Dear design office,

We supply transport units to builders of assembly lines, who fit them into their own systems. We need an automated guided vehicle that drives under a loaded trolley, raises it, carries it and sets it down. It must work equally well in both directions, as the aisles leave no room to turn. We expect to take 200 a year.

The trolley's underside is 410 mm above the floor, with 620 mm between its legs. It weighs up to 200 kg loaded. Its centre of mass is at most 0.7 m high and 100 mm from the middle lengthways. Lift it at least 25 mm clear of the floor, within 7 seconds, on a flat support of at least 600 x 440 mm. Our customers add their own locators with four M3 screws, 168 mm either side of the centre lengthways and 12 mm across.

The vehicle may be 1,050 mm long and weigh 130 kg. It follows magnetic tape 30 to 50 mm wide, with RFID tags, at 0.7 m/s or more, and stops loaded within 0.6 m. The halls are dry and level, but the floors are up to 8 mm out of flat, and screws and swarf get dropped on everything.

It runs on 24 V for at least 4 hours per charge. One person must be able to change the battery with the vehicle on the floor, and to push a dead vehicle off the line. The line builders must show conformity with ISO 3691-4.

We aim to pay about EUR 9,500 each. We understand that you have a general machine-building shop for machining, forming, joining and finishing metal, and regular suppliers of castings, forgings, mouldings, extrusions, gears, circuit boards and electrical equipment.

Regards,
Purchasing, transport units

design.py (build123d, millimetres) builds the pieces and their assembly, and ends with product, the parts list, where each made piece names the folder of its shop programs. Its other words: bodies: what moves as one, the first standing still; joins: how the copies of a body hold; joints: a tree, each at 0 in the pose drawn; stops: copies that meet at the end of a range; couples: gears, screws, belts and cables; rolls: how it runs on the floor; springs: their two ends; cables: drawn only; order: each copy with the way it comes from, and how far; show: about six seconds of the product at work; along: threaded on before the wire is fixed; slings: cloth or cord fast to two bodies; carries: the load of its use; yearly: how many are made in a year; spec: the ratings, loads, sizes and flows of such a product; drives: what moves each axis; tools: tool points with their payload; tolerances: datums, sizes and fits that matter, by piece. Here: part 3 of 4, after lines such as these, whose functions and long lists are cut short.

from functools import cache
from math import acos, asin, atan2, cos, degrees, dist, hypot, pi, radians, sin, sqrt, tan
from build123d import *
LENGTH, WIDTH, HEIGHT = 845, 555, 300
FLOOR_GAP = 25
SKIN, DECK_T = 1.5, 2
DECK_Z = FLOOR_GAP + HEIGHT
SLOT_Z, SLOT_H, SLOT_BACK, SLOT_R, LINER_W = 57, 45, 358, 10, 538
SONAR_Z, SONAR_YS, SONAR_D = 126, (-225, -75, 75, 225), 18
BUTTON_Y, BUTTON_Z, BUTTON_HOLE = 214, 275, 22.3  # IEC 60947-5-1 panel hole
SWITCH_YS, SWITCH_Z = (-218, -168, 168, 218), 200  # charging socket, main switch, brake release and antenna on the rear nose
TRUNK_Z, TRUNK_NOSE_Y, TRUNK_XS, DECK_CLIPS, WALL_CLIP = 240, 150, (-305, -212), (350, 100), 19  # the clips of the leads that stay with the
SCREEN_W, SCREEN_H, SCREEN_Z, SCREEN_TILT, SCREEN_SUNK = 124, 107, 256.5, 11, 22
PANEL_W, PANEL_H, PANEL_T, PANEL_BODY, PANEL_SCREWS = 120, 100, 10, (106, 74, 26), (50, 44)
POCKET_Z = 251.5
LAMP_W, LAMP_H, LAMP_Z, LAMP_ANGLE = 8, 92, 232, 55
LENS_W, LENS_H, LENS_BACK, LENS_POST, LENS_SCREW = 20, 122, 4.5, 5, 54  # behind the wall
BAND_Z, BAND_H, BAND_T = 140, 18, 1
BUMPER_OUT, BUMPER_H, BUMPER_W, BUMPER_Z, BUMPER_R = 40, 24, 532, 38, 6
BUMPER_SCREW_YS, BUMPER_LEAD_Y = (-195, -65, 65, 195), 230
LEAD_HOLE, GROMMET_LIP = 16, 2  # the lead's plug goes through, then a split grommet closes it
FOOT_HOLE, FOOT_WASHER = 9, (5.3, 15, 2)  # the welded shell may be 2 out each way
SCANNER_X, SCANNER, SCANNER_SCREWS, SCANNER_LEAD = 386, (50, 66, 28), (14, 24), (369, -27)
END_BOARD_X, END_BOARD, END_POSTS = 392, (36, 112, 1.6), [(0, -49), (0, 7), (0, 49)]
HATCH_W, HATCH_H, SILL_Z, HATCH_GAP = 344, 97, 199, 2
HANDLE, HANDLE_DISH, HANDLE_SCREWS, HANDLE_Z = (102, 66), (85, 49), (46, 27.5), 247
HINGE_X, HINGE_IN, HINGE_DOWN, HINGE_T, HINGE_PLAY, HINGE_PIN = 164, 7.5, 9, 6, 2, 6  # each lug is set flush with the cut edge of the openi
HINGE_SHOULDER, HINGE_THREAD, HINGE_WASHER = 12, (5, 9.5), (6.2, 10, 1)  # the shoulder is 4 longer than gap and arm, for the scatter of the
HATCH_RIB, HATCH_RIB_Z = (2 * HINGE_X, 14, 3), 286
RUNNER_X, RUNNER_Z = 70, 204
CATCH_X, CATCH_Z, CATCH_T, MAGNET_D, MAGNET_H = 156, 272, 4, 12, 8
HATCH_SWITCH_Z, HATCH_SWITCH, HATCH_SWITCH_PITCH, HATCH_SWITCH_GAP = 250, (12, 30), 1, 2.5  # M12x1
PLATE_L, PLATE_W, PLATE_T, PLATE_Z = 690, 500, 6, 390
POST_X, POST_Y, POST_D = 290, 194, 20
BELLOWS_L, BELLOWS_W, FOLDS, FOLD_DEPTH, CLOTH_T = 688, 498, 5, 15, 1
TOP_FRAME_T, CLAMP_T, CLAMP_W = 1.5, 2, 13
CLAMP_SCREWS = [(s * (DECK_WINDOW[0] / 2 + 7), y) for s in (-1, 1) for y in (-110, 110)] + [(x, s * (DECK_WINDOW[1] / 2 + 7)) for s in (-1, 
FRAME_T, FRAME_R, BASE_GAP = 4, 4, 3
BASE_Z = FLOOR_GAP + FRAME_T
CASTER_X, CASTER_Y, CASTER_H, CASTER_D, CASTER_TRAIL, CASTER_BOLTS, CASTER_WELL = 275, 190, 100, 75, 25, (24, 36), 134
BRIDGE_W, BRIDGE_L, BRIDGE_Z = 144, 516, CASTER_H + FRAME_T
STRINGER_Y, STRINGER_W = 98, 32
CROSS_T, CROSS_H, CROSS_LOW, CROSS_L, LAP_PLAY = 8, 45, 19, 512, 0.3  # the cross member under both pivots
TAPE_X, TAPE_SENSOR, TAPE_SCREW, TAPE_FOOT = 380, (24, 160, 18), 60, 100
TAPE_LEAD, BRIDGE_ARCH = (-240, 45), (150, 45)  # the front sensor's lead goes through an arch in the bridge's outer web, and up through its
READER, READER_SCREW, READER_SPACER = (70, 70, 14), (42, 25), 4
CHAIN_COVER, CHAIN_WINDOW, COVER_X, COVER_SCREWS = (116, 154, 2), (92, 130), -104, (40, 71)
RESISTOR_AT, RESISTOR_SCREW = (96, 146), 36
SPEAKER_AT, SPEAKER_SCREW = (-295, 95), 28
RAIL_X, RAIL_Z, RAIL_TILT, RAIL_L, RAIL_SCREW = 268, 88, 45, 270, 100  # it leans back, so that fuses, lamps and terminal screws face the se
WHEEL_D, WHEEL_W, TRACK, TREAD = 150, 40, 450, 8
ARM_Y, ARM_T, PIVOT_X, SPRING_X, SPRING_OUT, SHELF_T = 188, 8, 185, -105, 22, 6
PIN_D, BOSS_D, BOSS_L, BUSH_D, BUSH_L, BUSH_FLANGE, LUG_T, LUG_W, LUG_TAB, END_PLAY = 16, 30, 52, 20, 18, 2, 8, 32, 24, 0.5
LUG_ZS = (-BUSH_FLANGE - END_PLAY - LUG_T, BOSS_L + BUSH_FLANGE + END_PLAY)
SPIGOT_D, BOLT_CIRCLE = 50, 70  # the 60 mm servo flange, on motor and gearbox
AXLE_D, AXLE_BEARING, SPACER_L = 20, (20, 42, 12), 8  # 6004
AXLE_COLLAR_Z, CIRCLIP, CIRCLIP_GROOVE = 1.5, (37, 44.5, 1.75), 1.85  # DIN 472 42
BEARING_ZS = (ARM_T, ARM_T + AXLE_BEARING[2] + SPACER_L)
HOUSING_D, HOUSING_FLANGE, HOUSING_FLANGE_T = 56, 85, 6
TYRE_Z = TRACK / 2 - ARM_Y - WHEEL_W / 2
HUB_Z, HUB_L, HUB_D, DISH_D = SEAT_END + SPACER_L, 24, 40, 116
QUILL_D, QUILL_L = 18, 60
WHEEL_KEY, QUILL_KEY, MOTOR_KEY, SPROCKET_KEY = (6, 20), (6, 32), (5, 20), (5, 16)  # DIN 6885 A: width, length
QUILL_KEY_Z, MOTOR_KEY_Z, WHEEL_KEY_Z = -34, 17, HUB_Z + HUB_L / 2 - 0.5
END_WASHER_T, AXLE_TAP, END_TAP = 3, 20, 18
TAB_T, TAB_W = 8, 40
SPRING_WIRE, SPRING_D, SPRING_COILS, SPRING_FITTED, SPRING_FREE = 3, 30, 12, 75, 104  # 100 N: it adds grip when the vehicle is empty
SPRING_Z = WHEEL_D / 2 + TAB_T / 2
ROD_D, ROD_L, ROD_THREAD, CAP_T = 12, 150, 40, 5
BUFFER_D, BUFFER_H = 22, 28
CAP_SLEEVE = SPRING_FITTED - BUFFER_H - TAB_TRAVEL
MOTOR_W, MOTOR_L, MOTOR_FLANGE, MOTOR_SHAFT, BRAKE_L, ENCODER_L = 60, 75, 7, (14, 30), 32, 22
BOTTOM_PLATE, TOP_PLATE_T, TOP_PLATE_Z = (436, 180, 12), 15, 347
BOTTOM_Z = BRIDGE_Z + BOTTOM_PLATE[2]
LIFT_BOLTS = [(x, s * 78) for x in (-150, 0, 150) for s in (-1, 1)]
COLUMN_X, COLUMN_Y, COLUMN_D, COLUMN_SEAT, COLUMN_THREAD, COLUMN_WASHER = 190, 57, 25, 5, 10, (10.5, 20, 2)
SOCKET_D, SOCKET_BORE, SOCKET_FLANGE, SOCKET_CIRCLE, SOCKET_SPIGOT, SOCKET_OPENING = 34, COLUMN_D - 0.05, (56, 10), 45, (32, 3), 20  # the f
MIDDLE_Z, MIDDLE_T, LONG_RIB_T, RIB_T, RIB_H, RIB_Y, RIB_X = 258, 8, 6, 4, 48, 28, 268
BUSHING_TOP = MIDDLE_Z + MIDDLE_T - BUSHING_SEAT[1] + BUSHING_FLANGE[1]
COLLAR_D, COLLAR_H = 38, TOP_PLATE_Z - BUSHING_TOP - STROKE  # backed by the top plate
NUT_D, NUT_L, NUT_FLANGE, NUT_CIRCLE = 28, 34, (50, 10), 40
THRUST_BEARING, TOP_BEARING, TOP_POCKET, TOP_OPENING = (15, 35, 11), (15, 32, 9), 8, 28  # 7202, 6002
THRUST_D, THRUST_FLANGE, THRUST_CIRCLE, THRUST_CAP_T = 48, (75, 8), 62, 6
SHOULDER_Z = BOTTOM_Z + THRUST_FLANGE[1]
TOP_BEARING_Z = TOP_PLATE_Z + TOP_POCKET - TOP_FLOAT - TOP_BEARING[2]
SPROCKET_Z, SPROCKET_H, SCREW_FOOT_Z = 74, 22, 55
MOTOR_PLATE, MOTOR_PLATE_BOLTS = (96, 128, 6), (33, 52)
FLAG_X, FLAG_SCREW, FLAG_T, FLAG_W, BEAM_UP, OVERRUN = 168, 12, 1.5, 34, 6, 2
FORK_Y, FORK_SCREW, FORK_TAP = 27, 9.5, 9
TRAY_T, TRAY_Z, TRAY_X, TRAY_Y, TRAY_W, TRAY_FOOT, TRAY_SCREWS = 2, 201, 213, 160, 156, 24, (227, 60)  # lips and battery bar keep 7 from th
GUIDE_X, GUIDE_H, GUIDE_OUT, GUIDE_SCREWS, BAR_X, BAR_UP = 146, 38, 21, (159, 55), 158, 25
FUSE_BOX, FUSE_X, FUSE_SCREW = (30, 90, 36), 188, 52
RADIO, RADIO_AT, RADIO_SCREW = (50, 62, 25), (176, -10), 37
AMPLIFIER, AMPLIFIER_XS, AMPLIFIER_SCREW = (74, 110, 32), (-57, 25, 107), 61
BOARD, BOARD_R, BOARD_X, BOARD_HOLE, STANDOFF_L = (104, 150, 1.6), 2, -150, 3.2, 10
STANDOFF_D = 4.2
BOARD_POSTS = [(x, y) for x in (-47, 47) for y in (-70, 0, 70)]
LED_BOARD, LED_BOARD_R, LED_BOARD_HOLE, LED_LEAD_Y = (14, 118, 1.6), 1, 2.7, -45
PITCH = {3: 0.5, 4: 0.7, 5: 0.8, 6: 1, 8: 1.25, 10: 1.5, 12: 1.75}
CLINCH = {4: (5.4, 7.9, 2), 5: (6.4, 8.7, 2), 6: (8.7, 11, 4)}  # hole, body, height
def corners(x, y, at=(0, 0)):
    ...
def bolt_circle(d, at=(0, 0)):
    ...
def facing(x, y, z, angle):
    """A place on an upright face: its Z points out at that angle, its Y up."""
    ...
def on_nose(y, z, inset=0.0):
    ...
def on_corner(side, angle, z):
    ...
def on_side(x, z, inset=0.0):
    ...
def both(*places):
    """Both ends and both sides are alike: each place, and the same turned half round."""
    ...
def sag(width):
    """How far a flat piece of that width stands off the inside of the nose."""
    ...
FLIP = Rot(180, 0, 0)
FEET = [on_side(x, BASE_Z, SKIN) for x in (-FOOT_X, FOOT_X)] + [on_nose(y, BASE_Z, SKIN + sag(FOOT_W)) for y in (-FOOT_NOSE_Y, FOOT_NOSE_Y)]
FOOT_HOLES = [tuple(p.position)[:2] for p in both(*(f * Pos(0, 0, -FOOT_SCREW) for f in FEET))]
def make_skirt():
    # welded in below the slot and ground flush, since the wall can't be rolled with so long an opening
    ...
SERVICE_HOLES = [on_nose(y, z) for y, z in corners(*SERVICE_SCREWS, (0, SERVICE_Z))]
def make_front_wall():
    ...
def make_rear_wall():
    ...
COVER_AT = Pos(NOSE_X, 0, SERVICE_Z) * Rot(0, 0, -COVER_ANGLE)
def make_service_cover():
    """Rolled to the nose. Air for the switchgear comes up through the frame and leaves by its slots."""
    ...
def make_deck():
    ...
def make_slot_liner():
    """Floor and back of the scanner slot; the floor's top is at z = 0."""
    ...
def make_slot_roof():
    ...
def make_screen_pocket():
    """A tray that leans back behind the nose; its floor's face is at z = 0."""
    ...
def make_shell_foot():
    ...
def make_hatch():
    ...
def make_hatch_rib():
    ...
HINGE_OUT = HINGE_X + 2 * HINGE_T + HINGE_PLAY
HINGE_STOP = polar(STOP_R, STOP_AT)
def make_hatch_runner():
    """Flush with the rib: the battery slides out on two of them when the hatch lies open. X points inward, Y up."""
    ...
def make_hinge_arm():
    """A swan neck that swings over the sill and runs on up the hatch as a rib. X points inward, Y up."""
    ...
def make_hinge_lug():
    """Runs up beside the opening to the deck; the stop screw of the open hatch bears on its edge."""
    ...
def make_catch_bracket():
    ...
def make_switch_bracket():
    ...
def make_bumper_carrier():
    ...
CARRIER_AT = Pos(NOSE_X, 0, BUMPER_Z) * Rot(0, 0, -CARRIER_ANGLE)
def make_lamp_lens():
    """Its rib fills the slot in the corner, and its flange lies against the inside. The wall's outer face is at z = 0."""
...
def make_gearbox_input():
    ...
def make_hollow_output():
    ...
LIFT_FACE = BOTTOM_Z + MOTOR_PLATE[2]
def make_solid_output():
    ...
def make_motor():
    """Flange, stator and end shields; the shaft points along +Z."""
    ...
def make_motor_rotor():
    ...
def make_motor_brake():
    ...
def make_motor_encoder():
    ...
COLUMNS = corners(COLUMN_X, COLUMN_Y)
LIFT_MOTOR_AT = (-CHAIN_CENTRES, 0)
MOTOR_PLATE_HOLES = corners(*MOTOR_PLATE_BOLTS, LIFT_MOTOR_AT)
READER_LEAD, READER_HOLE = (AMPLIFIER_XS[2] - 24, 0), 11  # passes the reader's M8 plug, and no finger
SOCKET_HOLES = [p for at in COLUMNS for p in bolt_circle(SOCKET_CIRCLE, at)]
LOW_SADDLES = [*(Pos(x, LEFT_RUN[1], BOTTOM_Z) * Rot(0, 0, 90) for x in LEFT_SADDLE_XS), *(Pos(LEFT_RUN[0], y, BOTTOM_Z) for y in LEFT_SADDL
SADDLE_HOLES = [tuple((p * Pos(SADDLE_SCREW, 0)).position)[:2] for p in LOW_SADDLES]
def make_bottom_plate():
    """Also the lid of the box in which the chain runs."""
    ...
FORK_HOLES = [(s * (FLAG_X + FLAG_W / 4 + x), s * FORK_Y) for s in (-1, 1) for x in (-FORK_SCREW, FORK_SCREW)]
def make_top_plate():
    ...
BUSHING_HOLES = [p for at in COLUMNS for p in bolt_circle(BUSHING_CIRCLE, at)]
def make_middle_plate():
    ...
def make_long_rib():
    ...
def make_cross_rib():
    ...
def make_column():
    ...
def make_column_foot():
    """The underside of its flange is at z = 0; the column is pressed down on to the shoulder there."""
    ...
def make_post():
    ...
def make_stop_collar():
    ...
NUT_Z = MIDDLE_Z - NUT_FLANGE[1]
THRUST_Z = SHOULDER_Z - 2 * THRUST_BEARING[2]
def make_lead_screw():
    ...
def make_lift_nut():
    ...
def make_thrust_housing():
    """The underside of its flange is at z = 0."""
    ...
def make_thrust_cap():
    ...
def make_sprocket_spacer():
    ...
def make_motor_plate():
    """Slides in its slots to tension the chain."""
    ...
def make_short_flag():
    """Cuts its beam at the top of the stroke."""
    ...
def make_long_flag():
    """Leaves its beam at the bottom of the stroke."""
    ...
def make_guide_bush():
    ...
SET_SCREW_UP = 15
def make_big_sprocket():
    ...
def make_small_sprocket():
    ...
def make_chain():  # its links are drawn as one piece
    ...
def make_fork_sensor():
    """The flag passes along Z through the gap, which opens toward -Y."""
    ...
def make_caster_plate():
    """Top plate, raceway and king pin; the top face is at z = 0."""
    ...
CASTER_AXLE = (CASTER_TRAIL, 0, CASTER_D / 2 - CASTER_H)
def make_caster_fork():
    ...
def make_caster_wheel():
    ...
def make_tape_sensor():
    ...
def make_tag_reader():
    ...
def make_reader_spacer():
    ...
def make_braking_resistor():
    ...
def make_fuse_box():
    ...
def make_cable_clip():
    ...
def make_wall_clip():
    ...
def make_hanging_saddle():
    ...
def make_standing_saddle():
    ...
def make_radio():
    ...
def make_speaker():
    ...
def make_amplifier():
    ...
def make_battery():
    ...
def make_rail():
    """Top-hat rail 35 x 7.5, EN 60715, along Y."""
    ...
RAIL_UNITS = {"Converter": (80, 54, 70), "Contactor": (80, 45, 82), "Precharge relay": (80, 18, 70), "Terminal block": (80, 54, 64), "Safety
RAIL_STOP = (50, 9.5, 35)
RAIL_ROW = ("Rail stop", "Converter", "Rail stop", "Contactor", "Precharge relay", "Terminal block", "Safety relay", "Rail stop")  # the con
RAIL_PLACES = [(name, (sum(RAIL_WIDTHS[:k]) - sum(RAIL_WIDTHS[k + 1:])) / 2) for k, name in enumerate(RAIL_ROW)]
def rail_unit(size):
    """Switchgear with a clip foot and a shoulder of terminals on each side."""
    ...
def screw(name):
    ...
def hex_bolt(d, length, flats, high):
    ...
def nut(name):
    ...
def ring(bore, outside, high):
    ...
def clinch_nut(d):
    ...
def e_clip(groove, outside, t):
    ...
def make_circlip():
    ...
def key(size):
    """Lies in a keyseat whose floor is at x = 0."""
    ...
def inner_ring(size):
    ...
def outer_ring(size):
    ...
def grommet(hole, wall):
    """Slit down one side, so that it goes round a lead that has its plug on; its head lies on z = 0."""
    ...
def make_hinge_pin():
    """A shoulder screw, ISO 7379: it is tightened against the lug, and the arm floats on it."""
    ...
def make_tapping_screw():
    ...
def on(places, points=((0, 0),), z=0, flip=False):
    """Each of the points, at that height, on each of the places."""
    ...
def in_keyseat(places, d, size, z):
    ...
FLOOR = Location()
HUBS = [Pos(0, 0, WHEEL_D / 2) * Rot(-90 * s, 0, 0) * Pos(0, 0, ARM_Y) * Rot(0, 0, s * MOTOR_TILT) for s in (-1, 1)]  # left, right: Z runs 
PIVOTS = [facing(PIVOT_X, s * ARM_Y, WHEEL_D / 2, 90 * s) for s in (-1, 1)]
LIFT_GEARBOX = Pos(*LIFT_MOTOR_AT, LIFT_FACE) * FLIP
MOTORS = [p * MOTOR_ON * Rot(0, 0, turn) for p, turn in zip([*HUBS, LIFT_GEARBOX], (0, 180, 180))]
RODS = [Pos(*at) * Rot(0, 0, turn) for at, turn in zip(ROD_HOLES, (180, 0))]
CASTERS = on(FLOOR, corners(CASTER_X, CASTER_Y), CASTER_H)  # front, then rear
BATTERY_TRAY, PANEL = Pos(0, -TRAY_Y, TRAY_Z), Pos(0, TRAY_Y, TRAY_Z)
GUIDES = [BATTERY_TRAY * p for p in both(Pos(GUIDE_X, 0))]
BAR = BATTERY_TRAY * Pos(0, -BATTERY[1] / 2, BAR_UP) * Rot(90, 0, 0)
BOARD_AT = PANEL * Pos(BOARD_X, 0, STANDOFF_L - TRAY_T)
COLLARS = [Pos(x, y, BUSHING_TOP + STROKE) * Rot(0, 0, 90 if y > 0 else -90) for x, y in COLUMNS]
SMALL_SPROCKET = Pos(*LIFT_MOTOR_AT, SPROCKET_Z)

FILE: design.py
FLAGS = both(Pos(FLAG_X, 0, MIDDLE_Z + MIDDLE_T) * FLIP)
FORKS = both(Pos(FLAG_X + FLAG_W / 4, FORK_Y, TOP_PLATE_Z + TOP_PLATE_T))
LINERS = both(Pos(0, 0, SLOT_Z))  # rear, front
END_BOARDS = on(LINERS, [(END_BOARD_X, 0)], SLOT_H + STANDOFF_L)
POCKET = Rot(0, 0, 180) * on_nose(0, POCKET_Z, SCREEN_SUNK) * Rot(-SCREEN_TILT, 0, 0)
LAMPS = both(*(on_corner(s, LAMP_ANGLE, LAMP_Z) for s in (-1, 1)))
SONARS = both(*(on_nose(y, SONAR_Z) for y in SONAR_YS))
STOPS, STARTS = both(on_nose(BUTTON_Y, BUTTON_Z)), both(on_nose(-BUTTON_Y, BUTTON_Z))
SOCKET, SWITCH, RELEASE, ANTENNA = (on_nose(y, SWITCH_Z) for y in SWITCH_YS)
HANDLES = both(on_side(0, HANDLE_Z))  # right, left
CATCHES = both(*(on_side(s * CATCH_X, CATCH_Z, SKIN + MAGNET_H) * Rot(0, 0, 90 + s * 90) for s in (-1, 1)))
SWITCH_BRACKETS = both(on_side(CATCH_X, HATCH_SWITCH_Z, SKIN + MAGNET_H) * Rot(0, 0, 180))
HATCH_SWITCHES = on(SWITCH_BRACKETS, z=MAGNET_H - HATCH_SWITCH_GAP)
HINGE_AT = (WIDTH / 2 - HINGE_IN, SILL_Z - HINGE_DOWN)
HINGE = facing(0, *HINGE_AT, 180)
HINGE_PINS = both(*(facing(s * (HINGE_OUT - HINGE_T - HINGE_SHOULDER), *HINGE_AT, 90 + s * 90) for s in (-1, 1)))
TRUNK_CLIPS = [p * FLIP * Rot(0, 0, 90) for p in (Rot(0, 0, 180) * on_nose(-TRUNK_NOSE_Y, TRUNK_Z, SKIN + sag(WALL_CLIP)), *(on_side(x, TRUNK_Z, SKIN) for x in TRUNK_XS))]
FEED_CLIPS = [Pos(DECK_CLIPS[0], s * DECK_CLIPS[1], DECK_Z - DECK_T) * FLIP for s in (-1, 1)]
LENS_FOOT = -LENS_BACK - LENS_POST - LED_BOARD[2]
CAP_Z = SPRING_Z + SPRING_FITTED
TOP_Z = TOP_PLATE_Z + TOP_PLATE_T
MIDDLE_TOP = MIDDLE_Z + MIDDLE_T
POSTS = corners(POST_X, POST_Y)

AT = {
    "Base plate": on(FLOOR, z=FLOOR_GAP),
    "Front bridge": [Pos(-CASTER_X, 0, BASE_Z)],
    "Rear bridge": [Pos(CASTER_X, 0, BASE_Z)],
    "Stringer": both(Pos(0, STRINGER_Y, BASE_Z)),
    "Stringer nut": both(*on(FLOOR, [p for p in LIFT_BOLTS if p[1] > 0], CASTER_H, True)),
    "Cross member": [facing(PIVOT_X - CROSS_T / 2, 0, BASE_Z, 0)],
    "Pivot lug": [p * Pos(0, 0, z) for p in PIVOTS for z in LUG_ZS],
    "Caster plate": CASTERS,
    "Caster fork": CASTERS,
    "Caster wheel": [p * Pos(*CASTER_AXLE) * Rot(90, 0, 0) for p in CASTERS],
    "Caster bolt": on(CASTERS, corners(*CASTER_BOLTS), -3, True),
    "Caster nut": on(CASTERS[:2], corners(*CASTER_BOLTS), FRAME_T) + on(CASTERS[2:], corners(*CASTER_BOLTS), SHELF_T),
    "Tape sensor": both(Pos(TAPE_X, 0, FLOOR_GAP)),
    "Tape bracket": both(Pos(TAPE_X, 0, BASE_Z)),
    "Tape screw": both(*on(FLOOR, [(TAPE_X, -TAPE_SCREW), (TAPE_X, TAPE_SCREW)], FLOOR_GAP + TAPE_SENSOR[2] + TRAY_T)),
    "Bracket screw": on(FLOOR, corners(TAPE_X, TAPE_FOOT), BASE_Z + TRAY_T),
    "Reader spacer": on(FLOOR, corners(*READER_SCREW), BASE_Z),
    "Tag reader": on(FLOOR, z=BASE_Z + READER_SPACER),
    "Reader screw": on(FLOOR, corners(*READER_SCREW), BASE_Z + READER_SPACER + 3),
    "Chain cover": [Pos(COVER_X, 0, FLOOR_GAP - CHAIN_COVER[2])],
    "Cover screw": on(FLOOR, COVER_HOLES, FLOOR_GAP - CHAIN_COVER[2], True),
    "Braking resistor": [Pos(*RESISTOR_AT, BASE_Z) * Rot(0, 0, 90)],
    "Speaker": [Pos(*SPEAKER_AT, BRIDGE_Z)],
    "Unit screw": on(FLOOR, RESISTOR_HOLES, BASE_Z + 3) + on(FLOOR, SPEAKER_HOLES, BRIDGE_Z + 3),
    "Switch panel": [Pos(RAIL_X, 0, BASE_Z)],
    "Switch panel screw": on(FLOOR, SWITCH_PANEL_HOLES, BASE_Z + TRAY_T),
    "Rail nut": on(RAIL, RAIL_HOLES, -TRAY_T, True),
    "Rail": [RAIL],
    "Rail screw": on(RAIL, RAIL_HOLES, 1),
    **{unit: on(RAIL, [(0, y) for name, y in RAIL_PLACES if name == unit]) for unit in RAIL_ROW},
    # drive units
    "Swing arm": [facing(0, s * ARM_MIDDLE + ARM_T / 2, WHEEL_D / 2, -90) for s in (-1, 1)],
    "Caster shelf": CASTERS[2:],
    "Pivot boss": PIVOTS,
    "Spring tab": on(RODS, z=SPRING_Z - TAB_T),
    "Pivot bush": [p * q for p in PIVOTS for q in (Location(), Pos(0, 0, BOSS_L) * FLIP)],
    "Pivot pin": on(PIVOTS, z=LUG_ZS[1] + LUG_T),
    "Pivot clip": [p * Rot(0, 0, -90) for p in on(PIVOTS, z=LUG_ZS[0] - END_PLAY - 1.32)],
    "Circlip": on(HUBS, z=BEARING_ZS[0] - CIRCLIP[2]),
    "Bearing housing": HUBS,
    "Axle": HUBS,
    "Axle bearing inner": [p * Pos(0, 0, z) for p in HUBS for z in BEARING_ZS],
    "Axle bearing outer": [p * Pos(0, 0, z) for p in HUBS for z in BEARING_ZS],
    "Axle spacer": [p * Pos(0, 0, z + AXLE_BEARING[2]) for p in HUBS for z in BEARING_ZS],
    "Housing spacer": on(HUBS, z=BEARING_ZS[0] + AXLE_BEARING[2]),
    "Quill key": in_keyseat(HUBS, QUILL_D, QUILL_KEY, QUILL_KEY_Z),
    "Wheel key": in_keyseat(HUBS, AXLE_D, WHEEL_KEY, WHEEL_KEY_Z),
    "Wheel core": HUBS,
    "Tyre": on(HUBS, z=TYRE_Z + WHEEL_W / 2),
    "End washer": on(HUBS, z=HUB_Z + HUB_L),
    "Wheel screw": on(HUBS, z=HUB_Z + HUB_L + END_WASHER_T),
    "Wheel gearbox": HUBS,
    "Wheel gearbox input": MOTORS[:2],
    "Wheel gearbox output": HUBS,
    "Housing screw": on(HUBS, bolt_circle(BOLT_CIRCLE), ARM_T + HOUSING_FLANGE_T),
    "Motor": MOTORS,
    "Motor rotor": MOTORS,
    "Motor brake": MOTORS,
    "Motor encoder": MOTORS,
    "Motor key": in_keyseat(MOTORS, MOTOR_SHAFT[0], MOTOR_KEY, MOTOR_KEY_Z),
    "Motor screw": on(MOTORS, bolt_circle(BOLT_CIRCLE), -MOTOR_FLANGE, True),
    "Spring rod": on(RODS, z=BASE_Z),
    "Rod screw": on(RODS, z=FLOOR_GAP, flip=True),
    "Buffer": [p * Pos(0, 0, z) for p in RODS for z in (BASE_Z, CAP_Z - CAP_SLEEVE - BUFFER_H)],
    "Spring": on(RODS, z=SPRING_Z),
    "Spring cap": on(RODS, z=CAP_Z),
    "Spring nut": [p * Pos(0, 0, CAP_Z + CAP_T + z) for p in RODS for z in (0, 6)],
    # lift
    "Bottom plate": on(FLOOR, z=BRIDGE_Z),
    "Lift bolt": on(FLOOR, LIFT_BOLTS, BOTTOM_Z),
    "Thrust housing": on(FLOOR, z=BOTTOM_Z),
    "Thrust bearing inner": [Pos(0, 0, THRUST_Z + z) for z in (THRUST_BEARING[2], 0)],
    "Thrust bearing outer": [Pos(0, 0, THRUST_Z + z) for z in (THRUST_BEARING[2], 0)],
    "Thrust cap": on(FLOOR, z=SHOULDER_Z),
    "Thrust screw": on(FLOOR, bolt_circle(THRUST_CIRCLE), SHOULDER_Z + THRUST_CAP_T),
    "Lead screw": [FLOOR],
    "Sprocket spacer": on(FLOOR, z=SPROCKET_Z + SPROCKET_H),
    "Sprocket key": in_keyseat([Pos(0, 0, SPROCKET_Z), SMALL_SPROCKET], THRUST_BEARING[0], SPROCKET_KEY, SPROCKET_H / 2),
    "Big sprocket": on(FLOOR, z=SPROCKET_Z),
    "Sprocket washer": on(FLOOR, z=SPROCKET_Z, flip=True),
    "Sprocket nut": on(FLOOR, z=SPROCKET_Z - 2.5, flip=True),
    "Small sprocket": [SMALL_SPROCKET],
    "Sprocket screw": [SMALL_SPROCKET * facing(0, -THRUST_BEARING[0] / 2 - 8, SET_SCREW_UP, -90)],
    "Chain": on(FLOOR, z=SPROCKET_Z),
    "Lift gearbox": [LIFT_GEARBOX],
    "Lift gearbox input": MOTORS[2:],
    "Lift gearbox output": [LIFT_GEARBOX],
    "Motor plate": [Pos(*LIFT_MOTOR_AT, BOTTOM_Z)],
    "Gearbox screw": on(LIFT_GEARBOX, bolt_circle(BOLT_CIRCLE), MOTOR_PLATE[2]),
    "Slot washer": on(FLOOR, MOTOR_PLATE_HOLES, LIFT_FACE),
    "Slot screw": on(FLOOR, MOTOR_PLATE_HOLES, LIFT_FACE + 1.6),
    "Standing saddle": LOW_SADDLES,
    "Saddle screw": on(FLOOR, SADDLE_HOLES, BOTTOM_Z + 3),
    "Column foot": on(FLOOR, COLUMNS, BOTTOM_Z),
    "Flange screw": on(FLOOR, SOCKET_HOLES, BOTTOM_Z + SOCKET_FLANGE[1]),
    "Column": on(FLOOR, COLUMNS, BOTTOM_Z),
    "Column washer": on(FLOOR, COLUMNS, TOP_Z),
    "Column screw": on(FLOOR, COLUMNS, TOP_Z + COLUMN_WASHER[2]),
    "Stop collar": COLLARS,
    "Collar screw": [p * facing(COLUMN_D / 2 + 6, 0, COLLAR_H / 2, 0) for p in COLLARS],
    "Lift nut": on(FLOOR, z=NUT_Z),
    "Nut screw": on(FLOOR, bolt_circle(NUT_CIRCLE), MIDDLE_TOP),
    "Middle plate": on(FLOOR, z=MIDDLE_Z),
    "Long rib": both(facing(0, RIB_Y, MIDDLE_Z, 90)),
    "Cross rib": both(facing(RIB_X, 0, MIDDLE_Z, 0)),
    "Guide bush": on(FLOOR, COLUMNS, BUSHING_TOP),
    "Bushing screw": on(FLOOR, BUSHING_HOLES, BUSHING_TOP),
    "Post": on(FLOOR, POSTS, MIDDLE_TOP),
    "Post screw": on(FLOOR, POSTS, MIDDLE_Z, True),
    "Top bearing inner": on(FLOOR, z=TOP_BEARING_Z),
    "Top bearing outer": on(FLOOR, z=TOP_BEARING_Z),
    "Top plate": on(FLOOR, z=TOP_PLATE_Z),
    "Fork sensor": FORKS,
    "Fork screw": on(FLOOR, FORK_HOLES, TOP_Z + 3),
    "Long flag": FLAGS[:1],
    "Short flag": FLAGS[1:],
    "Flag screw": on(FLAGS, [(0, -FLAG_SCREW), (0, FLAG_SCREW)], -FLAG_T, True),
    "Load plate": on(FLOOR, z=PLATE_Z),
    "Plate screw": on(FLOOR, POSTS, PLATE_Z - 0.08),
    "Bellows": on(FLOOR, z=DECK_Z),
    "Bellows frame": on(FLOOR, z=DECK_Z + BELLOWS_H),
    "Bellows clamp": on(FLOOR, z=DECK_Z + CLOTH_T),
    "Clamp screw": on(FLOOR, CLAMP_SCREWS, DECK_Z + CLOTH_T + CLAMP_T),
    # trays
    "Battery tray": [BATTERY_TRAY],
    "Tray nut": on(BATTERY_TRAY, corners(*GUIDE_SCREWS), -TRAY_T, True),
    "Battery guide": GUIDES,
    "Guide nut": on(BAR, [(BAR_X, 0), (-BAR_X, 0)], -TRAY_T, True),
    "Guide screw": on(BATTERY_TRAY, corners(*GUIDE_SCREWS), TRAY_T),
    "Fuse nut": on(BATTERY_TRAY, FUSE_HOLES, -TRAY_T, True),
    "Fuse box": on(BATTERY_TRAY, [(FUSE_X, 0)]),
    "Fuse screw": on(BATTERY_TRAY, FUSE_HOLES, 3),

    "Cable clip": CLIP_PLACES,
    "Battery": [BATTERY_TRAY],
    "Battery bar": [BAR],
    "Bar screw": on(BAR, [(BAR_X, 0), (-BAR_X, 0)], TRAY_T),
    "Electrical panel": [PANEL],
    "Panel nut": on(PANEL, AMPLIFIER_HOLES + RADIO_HOLES, -TRAY_T, True),
    "Hanging saddle": [p * Rot(0, 0, 90) for p in on(FLOOR, HIGH_SADDLES, TRAY_Z - TRAY_T, True)],
    "Radio": on(PANEL, [RADIO_AT]),
    "Servo drive": on(PANEL, [(x, 0) for x in AMPLIFIER_XS]),
    "Drive screw": on(PANEL, AMPLIFIER_HOLES + RADIO_HOLES, 3),
    "Standoff": on(BOARD_AT, BOARD_POSTS, -STANDOFF_L),
    "Controller board": [BOARD_AT],
    "Board screw": on(BOARD_AT, BOARD_POSTS, BOARD[2]),
    "Tray screw": on([BATTERY_TRAY, PANEL], TRAY_HOLES, BRIDGE_Z + TRAY_T - TRAY_Z),
    # shell
    "Rear wall": [FLOOR],
    "Service nut": on(SERVICE_HOLES, z=-SKIN - sag(CLINCH[4][1]), flip=True),
    "Service cover": [COVER_AT],
    "Service screw": on(SERVICE_HOLES, z=SKIN),
    "Wall clip": TRUNK_CLIPS + FEED_CLIPS,
    "Front wall": [Rot(0, 0, 180)],
    "Skirt": both(FLOOR),
    "Deck": on(FLOOR, z=DECK_Z - DECK_T),
    "Deck nut": on(FLOOR, CLAMP_SCREWS, DECK_Z - DECK_T, True),
    "Shell foot": both(*FEET),
    "Foot nut": on(FLOOR, FOOT_HOLES, BASE_Z + DECK_T),
    "Foot washer": on(FLOOR, FOOT_HOLES, FLOOR_GAP, True),
    "Foot screw": on(FLOOR, FOOT_HOLES, FLOOR_GAP - FOOT_WASHER[2], True),
    "Slot liner": LINERS,
    "Slot roof": LINERS,
    "End standoff": on(END_BOARDS, END_POSTS, -STANDOFF_L),
    "End board": END_BOARDS,
    "End screw": on(END_BOARDS, END_POSTS, END_BOARD[2]),
    "Laser scanner": on(LINERS, [(SCANNER_X, 0)]),
    "Scanner screw": on(LINERS, corners(*SCANNER_SCREWS, (SCANNER_X, 0)), -SKIN, True),
    "Screen pocket": [POCKET],
    "Touch panel": [POCKET],
    "Touch bezel": [POCKET],
    "Touch glass": [POCKET],
    "Screen screw": on(POCKET, corners(*PANEL_SCREWS), -SKIN, True),
    "Sonar": SONARS,
    "Sonar face": SONARS,
    "Sonar nut": on(SONARS, z=-SKIN - sag(25), flip=True),
    "Legend ring": STOPS,
    "Stop button": on(STOPS, z=1),
    "Start button": STARTS,
    "Start cap": STARTS,
    "Main switch": [SWITCH],
    "Release switch": [RELEASE],
    "Charging socket": [SOCKET],
    "Antenna": [ANTENNA],
    "Button nut": on([*STOPS, *STARTS, SOCKET, SWITCH, RELEASE, ANTENNA], z=-SKIN - sag(30), flip=True),
    "Lamp lens": LAMPS,
    "Lamp board": on(LAMPS, z=LENS_FOOT),
    "Lamp screw": on(LAMPS, [(0, -LENS_SCREW), (0, LENS_SCREW)], LENS_FOOT, True),
    "Bumper": both(Pos(0, 0, BUMPER_Z)),
    "Bumper carrier": both(CARRIER_AT),
    "Bumper screw": on(both(*(on_nose(y, BUMPER_Z, SKIN + sag(7.6)) for y in BUMPER_SCREW_YS)), flip=True),
    "Grommet": [*both(on_nose(BUMPER_LEAD_Y, BUMPER_Z, SKIN) * FLIP), *on(LINERS, [SCANNER_LEAD], SLOT_H + SKIN)],
    "Plate grommet": [Pos(*READER_LEAD, BOTTOM_Z)],
    "Bridge grommet": [Pos(*TAPE_LEAD, BRIDGE_Z)],
    "Rub band": on(FLOOR, z=BAND_Z),
    "Hatch": both(on_side(0, SILL_Z + HATCH_H / 2)),
    "Handle": HANDLES,
    "Handle screw": on(HANDLES, corners(*HANDLE_SCREWS), 1.5),
    "Handle nut": on(HANDLES, corners(*HANDLE_SCREWS), -SKIN, True),
    "Hinge arm": both(*(HINGE * Pos(0, 0, z) for z in (HINGE_X, -HINGE_X - HINGE_T))),
    "Hatch rib": both(Pos(0, WIDTH / 2 - SKIN, HATCH_RIB_Z) * Rot(0, 0, 180)),
    "Hatch runner": both(*(facing(x + HATCH_RIB[2] / 2, WIDTH / 2 - SKIN, RUNNER_Z, 180) for x in (-RUNNER_X, RUNNER_X))),
    "Hinge stop": both(*(facing(s * HINGE_X, HINGE_AT[0] - HINGE_STOP[0], HINGE_AT[1] + HINGE_STOP[1], 90 + s * 90) for s in (-1, 1))),
    "Hinge lug": both(*(HINGE * Pos(0, 0, z) for z in (HINGE_OUT - HINGE_T, -HINGE_OUT))),
    "Hinge washer": on(HINGE_PINS, z=-HINGE_SHOULDER),
    "Hinge pin": HINGE_PINS,
    "Catch bracket": CATCHES,
    "Magnet": CATCHES,
    "Magnet screw": on(CATCHES, z=-CATCH_T, flip=True),
    "Switch bracket": SWITCH_BRACKETS,
    "Hatch switch": HATCH_SWITCHES,
    "Switch nut": [p * Rot(0, 0, 90) for p in on(SWITCH_BRACKETS, z=-CATCH_T, flip=True)],
}


def copies(piece, name):
    return [place * piece for place in AT[name]]


if __name__ == "__main__":
    assembly = Compound(children=[
        *copies(make_base_plate(), "Base plate"),  # Base plate
        *copies(make_front_bridge(), "Front bridge"),  # Front bridge
        *copies(make_rear_bridge(), "Rear bridge"),  # Rear bridge
        *copies(make_stringer(), "Stringer"),  # Stringer
        *copies(clinch_nut(6), "Stringer nut"),  # Stringer nut
        *copies(make_cross_member(), "Cross member"),  # Cross member
        *copies(make_pivot_lug(), "Pivot lug"),  # Pivot lug
        *copies(make_caster_plate(), "Caster plate"),  # Caster plate
        *copies(make_caster_fork(), "Caster fork"),  # Caster fork
        *copies(make_caster_wheel(), "Caster wheel"),  # Caster wheel
        *copies(screw("ISO4762 M8x20"), "Caster bolt"),  # Caster bolt
        *copies(nut("ISO7040 M8"), "Caster nut"),  # Caster nut
        *copies(make_tape_sensor(), "Tape sensor"),  # Tape sensor
        *copies(make_tape_bracket(), "Tape bracket"),  # Tape bracket
        *copies(screw("ISO7380 M4x8"), "Tape screw"),  # Tape screw
        *copies(screw("ISO7380 M4x6"), "Bracket screw"),  # Bracket screw
        *copies(make_reader_spacer(), "Reader spacer"),  # Reader spacer
        *copies(make_tag_reader(), "Tag reader"),  # Tag reader
        *copies(screw("ISO4762 M4x12"), "Reader screw"),  # Reader screw
        *copies(make_chain_cover(), "Chain cover"),  # Chain cover
        *copies(screw("ISO7380 M4x6"), "Cover screw"),  # Cover screw
        *copies(make_braking_resistor(), "Braking resistor"),  # Braking resistor
        *copies(make_speaker(), "Speaker"),  # Speaker
        *copies(screw("ISO4762 M4x8"), "Unit screw"),  # Unit screw
        *copies(make_switch_panel(), "Switch panel"),  # Switch panel
        *copies(screw("ISO7380 M4x6"), "Switch panel screw"),  # Switch panel screw
        *copies(clinch_nut(4), "Rail nut"),  # Rail nut
        *copies(make_rail(), "Rail"),  # Rail
        *copies(screw("ISO7380 M4x6"), "Rail screw"),  # Rail screw
        *copies(rail_unit(RAIL_UNITS["Contactor"]), "Contactor"),  # Contactor
        *copies(rail_unit(RAIL_UNITS["Precharge relay"]), "Precharge relay"),  # Precharge relay
        *copies(rail_unit(RAIL_UNITS["Terminal block"]), "Terminal block"),  # Terminal block
        *copies(rail_unit(RAIL_UNITS["Converter"]), "Converter"),  # Converter
        *copies(rail_unit(RAIL_UNITS["Safety relay"]), "Safety relay"),  # Safety relay
        *copies(rail_unit(RAIL_STOP), "Rail stop"),  # Rail stop
        *copies(make_swing_arm(), "Swing arm"),  # Swing arm
        *copies(make_caster_shelf(), "Caster shelf"),  # Caster shelf
        *copies(make_pivot_boss(), "Pivot boss"),  # Pivot boss
        *copies(make_spring_tab(), "Spring tab"),  # Spring tab
        *copies(make_pivot_bush(), "Pivot bush"),  # Pivot bush
        *copies(make_pivot_pin(), "Pivot pin"),  # Pivot pin
        *copies(e_clip(12, 23, 1.3), "Pivot clip"),  # Pivot clip
        *copies(make_bearing_housing(), "Bearing housing"),  # Bearing housing
        *copies(make_circlip(), "Circlip"),  # Circlip
        *copies(make_axle(), "Axle"),  # Axle
        *copies(inner_ring(AXLE_BEARING), "Axle bearing inner"),  # Axle bearing inner
        *copies(outer_ring(AXLE_BEARING), "Axle bearing outer"),  # Axle bearing outer
        *copies(make_axle_spacer(), "Axle spacer"),  # Axle spacer
        *copies(make_housing_spacer(), "Housing spacer"),  # Housing spacer
        *copies(key(QUILL_KEY), "Quill key"),  # Quill key
        *copies(key(WHEEL_KEY), "Wheel key"),  # Wheel key
        *copies(make_wheel_core(), "Wheel core"),  # Wheel core
        *copies(make_tyre(), "Tyre"),  # Tyre
        *copies(make_end_washer(), "End washer"),  # End washer
        *copies(screw("ISO4762 M8x20"), "Wheel screw"),  # Wheel screw
        *copies(make_gearbox(), "Wheel gearbox"),  # Wheel gearbox
        *copies(make_gearbox_input(), "Wheel gearbox input"),  # Wheel gearbox input
        *copies(make_hollow_output(), "Wheel gearbox output"),  # Wheel gearbox output
        *copies(screw("ISO4762 M6x25"), "Housing screw"),  # Housing screw
        *copies(make_motor(), "Motor"),  # Motor
        *copies(make_motor_rotor(), "Motor rotor"),  # Motor rotor
        *copies(make_motor_brake(), "Motor brake"),  # Motor brake
        *copies(make_motor_encoder(), "Motor encoder"),  # Motor encoder
        *copies(key(MOTOR_KEY), "Motor key"),  # Motor key
        *copies(screw("ISO4762 M5x16"), "Motor screw"),  # Motor screw
        *copies(make_spring_rod(), "Spring rod"),  # Spring rod
        *copies(screw("ISO7380 M6x16"), "Rod screw"),  # Rod screw
        *copies(make_buffer(), "Buffer"),  # Buffer
        *copies(make_spring(), "Spring"),  # Spring
        *copies(make_spring_cap(), "Spring cap"),  # Spring cap
        *copies(nut("ISO4035 M12"), "Spring nut"),  # Spring nut
        *copies(make_bottom_plate(), "Bottom plate"),  # Bottom plate
        *copies(screw("ISO4762 M6x20"), "Lift bolt"),  # Lift bolt
        *copies(make_thrust_housing(), "Thrust housing"),  # Thrust housing
        *copies(inner_ring(THRUST_BEARING), "Thrust bearing inner"),  # Thrust bearing inner
        *copies(outer_ring(THRUST_BEARING), "Thrust bearing outer"),  # Thrust bearing outer
        *copies(make_thrust_cap(), "Thrust cap"),  # Thrust cap
        *copies(screw("ISO4762 M6x25"), "Thrust screw"),  # Thrust screw
        *copies(make_lead_screw(), "Lead screw"),  # Lead screw
        *copies(make_sprocket_spacer(), "Sprocket spacer"),  # Sprocket spacer
        *copies(key(SPROCKET_KEY), "Sprocket key"),  # Sprocket key
        *copies(make_big_sprocket(), "Big sprocket"),  # Big sprocket
        *copies(ring(13, 24, 2.5), "Sprocket washer"),  # Sprocket washer
        *copies(nut("ISO7040 M12"), "Sprocket nut"),  # Sprocket nut
        *copies(make_small_sprocket(), "Small sprocket"),  # Small sprocket
        *copies(screw("ISO4026 M5x8"), "Sprocket screw"),  # Sprocket screw
        *copies(make_chain(), "Chain"),  # Chain
        *copies(make_gearbox(), "Lift gearbox"),  # Lift gearbox
        *copies(make_gearbox_input(), "Lift gearbox input"),  # Lift gearbox input
        *copies(make_solid_output(), "Lift gearbox output"),  # Lift gearbox output
        *copies(make_motor_plate(), "Motor plate"),  # Motor plate
        *copies(screw("ISO4762 M6x16"), "Gearbox screw"),  # Gearbox screw
        *copies(ring(6.4, 12, 1.6), "Slot washer"),  # Slot washer
        *copies(screw("ISO4762 M6x20"), "Slot screw"),  # Slot screw
        *copies(make_standing_saddle(), "Standing saddle"),  # Standing saddle
        *copies(screw("ISO4762 M4x10"), "Saddle screw"),  # Saddle screw
        *copies(make_column_foot(), "Column foot"),  # Column foot
        *copies(screw("ISO4762 M6x20"), "Flange screw"),  # Flange screw
        *copies(make_column(), "Column"),  # Column
        *copies(ring(*COLUMN_WASHER), "Column washer"),  # Column washer
        *copies(screw("ISO4762 M10x25"), "Column screw"),  # Column screw
        *copies(make_stop_collar(), "Stop collar"),  # Stop collar
        *copies(screw("ISO4026 M6x6"), "Collar screw"),  # Collar screw
        *copies(make_lift_nut(), "Lift nut"),  # Lift nut
        *copies(screw("ISO4762 M5x16"), "Nut screw"),  # Nut screw
        *copies(make_middle_plate(), "Middle plate"),  # Middle plate
        *copies(make_long_rib(), "Long rib"),  # Long rib
        *copies(make_cross_rib(), "Cross rib"),  # Cross rib
        *copies(make_guide_bush(), "Guide bush"),  # Guide bush
        *copies(screw("ISO4762 M5x14"), "Bushing screw"),  # Bushing screw
        *copies(make_post(), "Post"),  # Post
        *copies(screw("ISO4762 M8x20"), "Post screw"),  # Post screw
        *copies(inner_ring(TOP_BEARING), "Top bearing inner"),  # Top bearing inner
        *copies(outer_ring(TOP_BEARING), "Top bearing outer"),  # Top bearing outer
        *copies(make_top_plate(), "Top plate"),  # Top plate
        *copies(make_fork_sensor(), "Fork sensor"),  # Fork sensor
        *copies(screw("ISO4762 M3x10"), "Fork screw"),  # Fork screw
        *copies(make_short_flag(), "Short flag"),  # Short flag
        *copies(make_long_flag(), "Long flag"),  # Long flag
        *copies(screw("ISO7380 M3x6"), "Flag screw"),  # Flag screw
        *copies(make_load_plate(), "Load plate"),  # Load plate
        *copies(screw("ISO10642 M6x20"), "Plate screw"),  # Plate screw
        *copies(make_bellows(), "Bellows"),  # Bellows
        *copies(make_bellows_frame(), "Bellows frame"),  # Bellows frame
        *copies(make_bellows_clamp(), "Bellows clamp"),  # Bellows clamp
        *copies(screw("ISO7380 M4x8"), "Clamp screw"),  # Clamp screw
        *copies(make_battery_tray(), "Battery tray"),  # Battery tray
        *copies(clinch_nut(5), "Tray nut"),  # Tray nut
        *copies(make_battery_guide(), "Battery guide"),  # Battery guide
        *copies(clinch_nut(5), "Guide nut"),  # Guide nut
        *copies(screw("ISO7380 M5x8"), "Guide screw"),  # Guide screw
        *copies(clinch_nut(4), "Fuse nut"),  # Fuse nut
        *copies(make_fuse_box(), "Fuse box"),  # Fuse box
        *copies(screw("ISO4762 M4x8"), "Fuse screw"),  # Fuse screw
        *copies(make_cable_clip(), "Cable clip"),  # Cable clip
        *copies(make_battery(), "Battery"),  # Battery
        *copies(make_battery_bar(), "Battery bar"),  # Battery bar
        *copies(screw("ISO7380 M5x8"), "Bar screw"),  # Bar screw
        *copies(make_electrical_panel(), "Electrical panel"),  # Electrical panel
        *copies(clinch_nut(4), "Panel nut"),  # Panel nut
        *copies(make_hanging_saddle(), "Hanging saddle"),  # Hanging saddle
        *copies(make_radio(), "Radio"),  # Radio
        *copies(make_amplifier(), "Servo drive"),  # Servo drive
        *copies(screw("ISO4762 M4x8"), "Drive screw"),  # Drive screw
        *copies(ring(3, STANDOFF_D, STANDOFF_L), "Standoff"),  # Standoff
        *copies(make_controller_board(), "Controller board"),  # Controller board
        *copies(screw("ISO7380 M3x6"), "Board screw"),  # Board screw
        *copies(screw("ISO7380 M4x6"), "Tray screw"),  # Tray screw
        *copies(make_rear_wall(), "Rear wall"),  # Rear wall
        *copies(clinch_nut(4), "Service nut"),  # Service nut
        *copies(make_service_cover(), "Service cover"),  # Service cover
        *copies(screw("ISO7380 M4x6"), "Service screw"),  # Service screw
        *copies(make_wall_clip(), "Wall clip"),  # Wall clip
        *copies(make_front_wall(), "Front wall"),  # Front wall
        *copies(make_skirt(), "Skirt"),  # Skirt
        *copies(make_deck(), "Deck"),  # Deck
        *copies(clinch_nut(4), "Deck nut"),  # Deck nut
        *copies(make_shell_foot(), "Shell foot"),  # Shell foot
        *copies(clinch_nut(5), "Foot nut"),  # Foot nut
        *copies(ring(*FOOT_WASHER), "Foot washer"),  # Foot washer
        *copies(hex_bolt(5, 12, 8, 3.5), "Foot screw"),  # Foot screw
        *copies(make_slot_liner(), "Slot liner"),  # Slot liner
        *copies(make_slot_roof(), "Slot roof"),  # Slot roof
        *copies(ring(3, STANDOFF_D, STANDOFF_L), "End standoff"),  # End standoff
        *copies(make_end_board(), "End board"),  # End board
        *copies(screw("ISO7380 M3x6"), "End screw"),  # End screw
        *copies(make_scanner(), "Laser scanner"),  # Laser scanner
        *copies(screw("ISO7380 M4x8"), "Scanner screw"),  # Scanner screw
        *copies(make_screen_pocket(), "Screen pocket"),  # Screen pocket
        *copies(make_touch_panel(), "Touch panel"),  # Touch panel
        *copies(make_touch_bezel(), "Touch bezel"),  # Touch bezel
        *copies(make_touch_glass(), "Touch glass"),  # Touch glass
        *copies(screw("ISO7380 M3x6"), "Screen screw"),  # Screen screw
        *copies(make_sonar(), "Sonar"),  # Sonar
        *copies(make_sonar_face(), "Sonar face"),  # Sonar face
        *copies(nut("panel nut M18x1"), "Sonar nut"),  # Sonar nut
        *copies(make_legend_ring(), "Legend ring"),  # Legend ring
        *copies(make_stop_button(), "Stop button"),  # Stop button
        *copies(make_start_button(), "Start button"),  # Start button
        *copies(make_start_cap(), "Start cap"),  # Start cap
        *copies(make_selector(), "Main switch"),  # Main switch
        *copies(make_key_switch(), "Release switch"),  # Release switch
        *copies(make_charging_socket(), "Charging socket"),  # Charging socket
        *copies(make_antenna(), "Antenna"),  # Antenna
        *copies(nut("panel nut M22x1.5"), "Button nut"),  # Button nut
        *copies(make_lamp_lens(), "Lamp lens"),  # Lamp lens
        *copies(make_lamp_board(), "Lamp board"),  # Lamp board
        *copies(make_tapping_screw(), "Lamp screw"),  # Lamp screw
        *copies(make_bumper(), "Bumper"),  # Bumper
        *copies(make_bumper_carrier(), "Bumper carrier"),  # Bumper carrier
        *copies(screw("ISO7380 M4x6"), "Bumper screw"),  # Bumper screw
        *copies(grommet(LEAD_HOLE, SKIN), "Grommet"),  # Grommet
        *copies(grommet(READER_HOLE, BOTTOM_PLATE[2]), "Plate grommet"),  # Plate grommet
        *copies(grommet(LEAD_HOLE, FRAME_T), "Bridge grommet"),  # Bridge grommet
        *copies(make_band(), "Rub band"),  # Rub band
        *copies(make_hatch(), "Hatch"),  # Hatch
        *copies(make_handle(), "Handle"),  # Handle
        *copies(screw("ISO7380 M4x10"), "Handle screw"),  # Handle screw
        *copies(nut("ISO10511 M4"), "Handle nut"),  # Handle nut
        *copies(make_hatch_rib(), "Hatch rib"),  # Hatch rib
        *copies(make_hatch_runner(), "Hatch runner"),  # Hatch runner
        *copies(make_hinge_arm(), "Hinge arm"),  # Hinge arm
        *copies(screw("ISO4026 M5x16"), "Hinge stop"),  # Hinge stop
        *copies(make_hinge_lug(), "Hinge lug"),  # Hinge lug
        *copies(ring(*HINGE_WASHER), "Hinge washer"),  # Hinge washer
        *copies(make_hinge_pin(), "Hinge pin"),  # Hinge pin
        *copies(make_catch_bracket(), "Catch bracket"),  # Catch bracket
        *copies(make_magnet(), "Magnet"),  # Magnet
        *copies(screw("ISO7380 M3x8"), "Magnet screw"),  # Magnet screw
        *copies(make_switch_bracket(), "Switch bracket"),  # Switch bracket
        *copies(make_hatch_switch(), "Hatch switch"),  # Hatch switch
        *copies(nut("ISO4035 M12"), "Switch nut"),  # Switch nut
    ])


# ---------------------------------------------------------------- pieces
def made(name, material, finish, **more):
    return {"folder": name.lower().replace(" ", "_"), "material": material, "finish": finish, **more}


def bought(name, material, finish, grams, **more):
    return {"bought": name, "material": material, "finish": finish, "grams": grams, **more}


def thread(d, start, end, pitch=None, male=False):
    return {"male": male, "d": d, "pitch": pitch or PITCH[d], "from": list(start), "to": list(end)}


def taps(d, points, z0, z1, place=FLOOR):
    return [thread(d, (place * Pos(x, y, z0)).position, (place * Pos(x, y, z1)).position) for x, y in points]


YELLOW, GREY = "#e6ea10 paint", "dark grey paint"
CASTER = "swivel caster 75 x 30, polyurethane, ball bearings, 200 kg"
MOTOR = "brushless servo motor 24 V 200 W, 0.64 N m, 3000 rpm, with 24 V 0.65 N m spring brake and 1000-line encoder"  # a holding brake, 260 N at a tyre
WHEEL_GEARBOX = "right-angle helical-bevel gearbox 30:1, hollow output 18, 50 N m"
LIFT_REDUCER = "right-angle helical-bevel gearbox 10:1, output shaft 15, 25 N m"
THRUST = "angular contact ball bearing 7202, 15 x 35 x 11, sealed"
TOUCH = "touch panel 4.3 inch, RS-485, 24 V 4 W"
SONAR = "ultrasonic sensor M18, RS-485, 24 V 0.5 W"
START = "shrouded push button 22 mm, 1 NO, 24 V 3 A"
GEARBOX_TAPS = taps(6, bolt_circle(BOLT_CIRCLE), 0, -14) + taps(5, bolt_circle(BOLT_CIRCLE), 0, 12, MOTOR_ON)
BARREL_THREAD = [thread(22, (0, 0, 0), (0, 0, -16), 1.5, True)]
PIECES = {
    "Base plate": made("Base plate", "mild steel S235", GREY),
    "Front bridge": made("Front bridge", "mild steel S235", GREY),
    "Rear bridge": made("Rear bridge", "mild steel S235", GREY),
    "Stringer": made("Stringer", "mild steel S235", GREY),
    "Stringer nut": {"bought": "CLINCH M6"},
    "Cross member": made("Cross member", "mild steel S235", GREY),
    "Pivot lug": made("Pivot lug", "mild steel S235", GREY),
    "Caster plate": bought(CASTER, "steel", "zinc steel", 260),
    "Caster fork": bought(CASTER, "steel", "zinc steel", 240),
    "Caster wheel": bought(CASTER, "TPU", "#b03020 plastic", 200),
    "Caster bolt": {"bought": "ISO4762 M8x20"},
    "Caster nut": {"bought": "ISO7040 M8"},
    "Tape sensor": bought("magnetic tape sensor, 16 points, CAN, 24 V 1 W", "aluminium", "black plastic", 160, threads=taps(4, [(0, -TAPE_SCREW), (0, TAPE_SCREW)], TAPE_SENSOR[2], TAPE_SENSOR[2] - 9)),
    "Tape bracket": made("Tape bracket", "aluminium 5052-H32", "aluminium"),
    "Tape screw": {"bought": "ISO7380 M4x8"},
    "Bracket screw": {"bought": "ISO7380 M4x6"},
    "Reader spacer": bought("nylon spacer 4.3 x 9 x 4", "PA6", "white plastic", 0.3),
    "Tag reader": bought("RFID tag reader, CAN, 24 V 2 W", "ABS", "black plastic", 120),
    "Reader screw": {"bought": "ISO4762 M4x12"},
    "Chain cover": made("Chain cover", "steel DC01", "zinc steel"),
    "Cover screw": {"bought": "ISO7380 M4x6"},
    "Braking resistor": bought("braking resistor 5 ohm 50 W, aluminium housed", "aluminium", "brass", 110),
    "Speaker": bought("voice sounder 24 V 5 W", "ABS", "black plastic", 130),
    "Radio": bought("Wi-Fi serial radio, RS-485, SMA socket, 24 V 2 W", "ABS", "#2a4f9e plastic", 90),
    "Unit screw": {"bought": "ISO4762 M4x8"},
    "Switch panel": made("Switch panel", "steel DC01", "zinc steel"),
    "Switch panel screw": {"bought": "ISO7380 M4x6"},
    "Rail nut": {"bought": "CLINCH M4"},
    "Rail": bought("top-hat rail 35 x 7.5, EN 60715", "steel", "zinc steel", 85),
    "Rail screw": {"bought": "ISO7380 M4x6"},
    "Contactor": bought("DC contactor 80 A with mirror contact, coil 24 V 5 W, rail clip", "PA6", "#30343a plastic", 450),
    "Precharge relay": bought("precharge relay with 22 ohm resistor, coil 24 V 0.5 W, rail clip", "PA6", "#8a8f94 plastic", 80),
    "Terminal block": bought("two-pole distribution block 80 A with three 20 A fuses, rail clip", "PA6", "#2a4f9e plastic", 180),
    "Converter": bought("isolated DC converter 24 V to 24 V 100 W, rail clip", "PA6", "#50555c plastic", 330),
    "Safety relay": bought("configurable safety relay with speed monitor, 20 inputs, 2 encoder inputs, 10 safe outputs of 2 A, 24 V 5 W, rail clip", "PA6", "yellow plastic", 360),
    "Rail stop": bought("end bracket for top-hat rail, screw clamp", "PA6", "#8a8f94 plastic", 12),
    "Swing arm": made("Swing arm", "mild steel S235", GREY),
    "Caster shelf": made("Caster shelf", "mild steel S235", GREY),
    "Pivot boss": made("Pivot boss", "mild steel S235", GREY),
    "Spring tab": made("Spring tab", "mild steel S235", GREY),
    "Pivot bush": made("Pivot bush", "phosphor bronze", "bronze"),
    "Pivot pin": made("Pivot pin", "steel C45", "blackened steel"),
    "Pivot clip": {"bought": "DIN6799 12"},
    "Bearing housing": made("Bearing housing", "steel C45", "blackened steel"),
    "Circlip": bought("retaining clip for bores, DIN 472 42 x 1.75", "spring steel", "blackened steel", 5.4, flexible=True),
    "Axle": made("Axle", "steel C45", "blackened steel"),
    "Axle bearing inner": {"bought": "BEARING 6004"},
    "Axle bearing outer": {"bought": "BEARING 6004"},
    "Axle spacer": made("Axle spacer", "free-cutting steel 11SMnPb30", "blackened steel"),
    "Housing spacer": made("Housing spacer", "free-cutting steel 11SMnPb30", "blackened steel"),
    "Quill key": bought("parallel key DIN 6885 A 6x6x32", "steel C45", "steel", 9),
    "Wheel key": bought("parallel key DIN 6885 A 6x6x20", "steel C45", "steel", 5),
    "Wheel core": made("Wheel core", "aluminium 6061-T6", "aluminium"),
    "Tyre": made("Tyre", "TPU", "#2c2420 plastic"),
    "End washer": made("End washer", "mild steel S235", "zinc steel"),
    "Wheel screw": {"bought": "ISO4762 M8x20"},
    "Wheel gearbox": bought(WHEEL_GEARBOX, "aluminium", "aluminium", 1350, threads=GEARBOX_TAPS),
    "Wheel gearbox input": bought(WHEEL_GEARBOX, "steel", "steel", 190),
    "Wheel gearbox output": bought(WHEEL_GEARBOX, "steel", "steel", 460),
    "Housing screw": {"bought": "ISO4762 M6x25"},
    "Motor": bought(MOTOR, "aluminium", "black paint", 700),
    "Motor rotor": bought(MOTOR, "steel", "steel", 330),
    "Motor brake": bought(MOTOR, "steel", "blackened steel", 380),
    "Motor encoder": bought(MOTOR, "PA6", "black plastic", 80),
    "Motor key": bought("parallel key DIN 6885 A 5x5x20", "steel C45", "steel", 4),
    "Motor screw": {"bought": "ISO4762 M5x16"},
    "Spring rod": made("Spring rod", "free-cutting steel 11SMnPb30", "zinc steel"),
    "Rod screw": {"bought": "ISO7380 M6x16"},
    "Buffer": bought("rubber hollow buffer 22 x 28 for a 12 rod", "rubber NR", "black rubber", 9),
    "Spring": made("Spring", "spring steel", "blackened steel"),
    "Spring cap": made("Spring cap", "acetal (POM)", "white plastic"),
    "Spring nut": {"bought": "ISO4035 M12"},
    "Bottom plate": made("Bottom plate", "aluminium 6061-T6", "aluminium"),
    "Lift bolt": {"bought": "ISO4762 M6x20"},
    "Thrust housing": made("Thrust housing", "steel C45", "blackened steel"),
    "Thrust bearing inner": bought(THRUST, "bearing steel 100Cr6", "steel", 16),
    "Thrust bearing outer": bought(THRUST, "bearing steel 100Cr6", "steel", 30),
    "Thrust cap": made("Thrust cap", "mild steel S235", "zinc steel"),
    "Thrust screw": {"bought": "ISO4762 M6x25"},
    "Lead screw": made("Lead screw", "steel C45", "steel"),
    "Sprocket spacer": made("Sprocket spacer", "free-cutting steel 11SMnPb30", "blackened steel"),
    "Sprocket key": bought("parallel key DIN 6885 A 5x5x16", "steel C45", "steel", 3),
    "Big sprocket": bought("sprocket 06B, 28 teeth, bore 15 with keyway", "steel C45", "blackened steel", 400),
    "Sprocket washer": {"bought": "ISO7089 M12"},
    "Sprocket nut": {"bought": "ISO7040 M12"},
    "Small sprocket": bought("sprocket 06B, 14 teeth, bore 15 with keyway", "steel C45", "blackened steel", 120, threads=[thread(5, (0, -15.5, SET_SCREW_UP), (0, -7.5, SET_SCREW_UP))]),
    "Sprocket screw": {"bought": "ISO4026 M5x8"},
    "Chain": bought("roller chain 06B-1, 44 links", "steel", "steel", 170),
    "Lift gearbox": bought(LIFT_REDUCER, "aluminium", "aluminium", 1250, threads=GEARBOX_TAPS),
    "Lift gearbox input": bought(LIFT_REDUCER, "steel", "steel", 190),
    "Lift gearbox output": bought(LIFT_REDUCER, "steel", "steel", 560),
    "Motor plate": made("Motor plate", "mild steel S235", "zinc steel"),
    "Gearbox screw": {"bought": "ISO4762 M6x16"},
    "Slot washer": {"bought": "ISO7089 M6"},
    "Slot screw": {"bought": "ISO4762 M6x20"},
    "Standing saddle": bought("screw-mount wire saddle, window 26 x 8", "PA6", "white plastic", 2.5),
    "Saddle screw": {"bought": "ISO4762 M4x10"},
    "Column foot": made("Column foot", "steel C45", "blackened steel"),
    "Flange screw": {"bought": "ISO4762 M6x20"},
    "Column": made("Column", "hardened shaft steel", "steel"),
    "Column washer": {"bought": "ISO7089 M10"},
    "Column screw": {"bought": "ISO4762 M10x25"},
    "Stop collar": made("Stop collar", "free-cutting steel 11SMnPb30", "blackened steel"),
    "Collar screw": {"bought": "ISO4026 M6x6"},
    "Lift nut": made("Lift nut", "phosphor bronze", "bronze"),
    "Nut screw": {"bought": "ISO4762 M5x16"},
    "Middle plate": made("Middle plate", "mild steel S235", GREY),
    "Long rib": made("Long rib", "mild steel S235", GREY),
    "Cross rib": made("Cross rib", "mild steel S235", GREY),
    "Guide bush": bought("flanged guide bush LMK25L, bronze with graphite plugs, bore D8", "phosphor bronze", "bronze", 790),
    "Bushing screw": {"bought": "ISO4762 M5x14"},
    "Post": made("Post", "free-cutting steel 11SMnPb30", "zinc steel"),
    "Post screw": {"bought": "ISO4762 M8x20"},
    "Top bearing inner": {"bought": "BEARING 6002"},
    "Top bearing outer": {"bought": "BEARING 6002"},
    "Top plate": made("Top plate", "aluminium 6061-T6", "aluminium"),
    "Fork sensor": bought("fork photoelectric sensor, 5 mm gap, 24 V 0.5 W", "PBT-GF30", "black plastic", 4),
    "Fork screw": {"bought": "ISO4762 M3x10"},
    "Short flag": made("Short flag", "steel DC01", "zinc steel"),
    "Long flag": made("Long flag", "steel DC01", "zinc steel"),
    "Flag screw": {"bought": "ISO7380 M3x6"},
    "Load plate": made("Load plate", "mild steel S235", "black paint"),
    "Plate screw": {"bought": "ISO10642 M6x20", "finish": "blackened steel"},
    "Bellows": bought("rectangular lift bellows 688 x 498, coated polyester cloth", "fabric", "black rubber", 380, flexible=True),
    "Bellows frame": made("Bellows frame", "steel DC01", "black paint"),
    "Bellows clamp": made("Bellows clamp", "steel DC01", "black paint"),
    "Clamp screw": {"bought": "ISO7380 M4x8"},
    "Battery tray": made("Battery tray", "steel DC01", GREY),
    "Tray nut": {"bought": "CLINCH M5"},
    "Battery guide": made("Battery guide", "steel DC01", "zinc steel"),
    "Guide nut": {"bought": "CLINCH M5"},
    "Guide screw": {"bought": "ISO7380 M5x8"},
    "Fuse nut": {"bought": "CLINCH M4"},
    "Fuse box": bought("fuse box with lid, minus bar and charging diode, 32 V, fuses 50 A, 15 A and 7.5 A", "PA6", "black plastic", 160),
    "Fuse screw": {"bought": "ISO4762 M4x8"},
    "Cable clip": bought("push-mount cable clip for hole 4.8, cables to 8", "PA6", "white plastic", 0.8),
    "Battery": bought("LiFePO4 battery pack 25.6 V 30 Ah, 60 A, with protection board, thermistor and 60 A fuse", "ABS", "#2a4f9e plastic", 6500),
    "Battery bar": made("Battery bar", "steel DC01", "zinc steel"),
    "Bar screw": {"bought": "ISO7380 M5x8"},
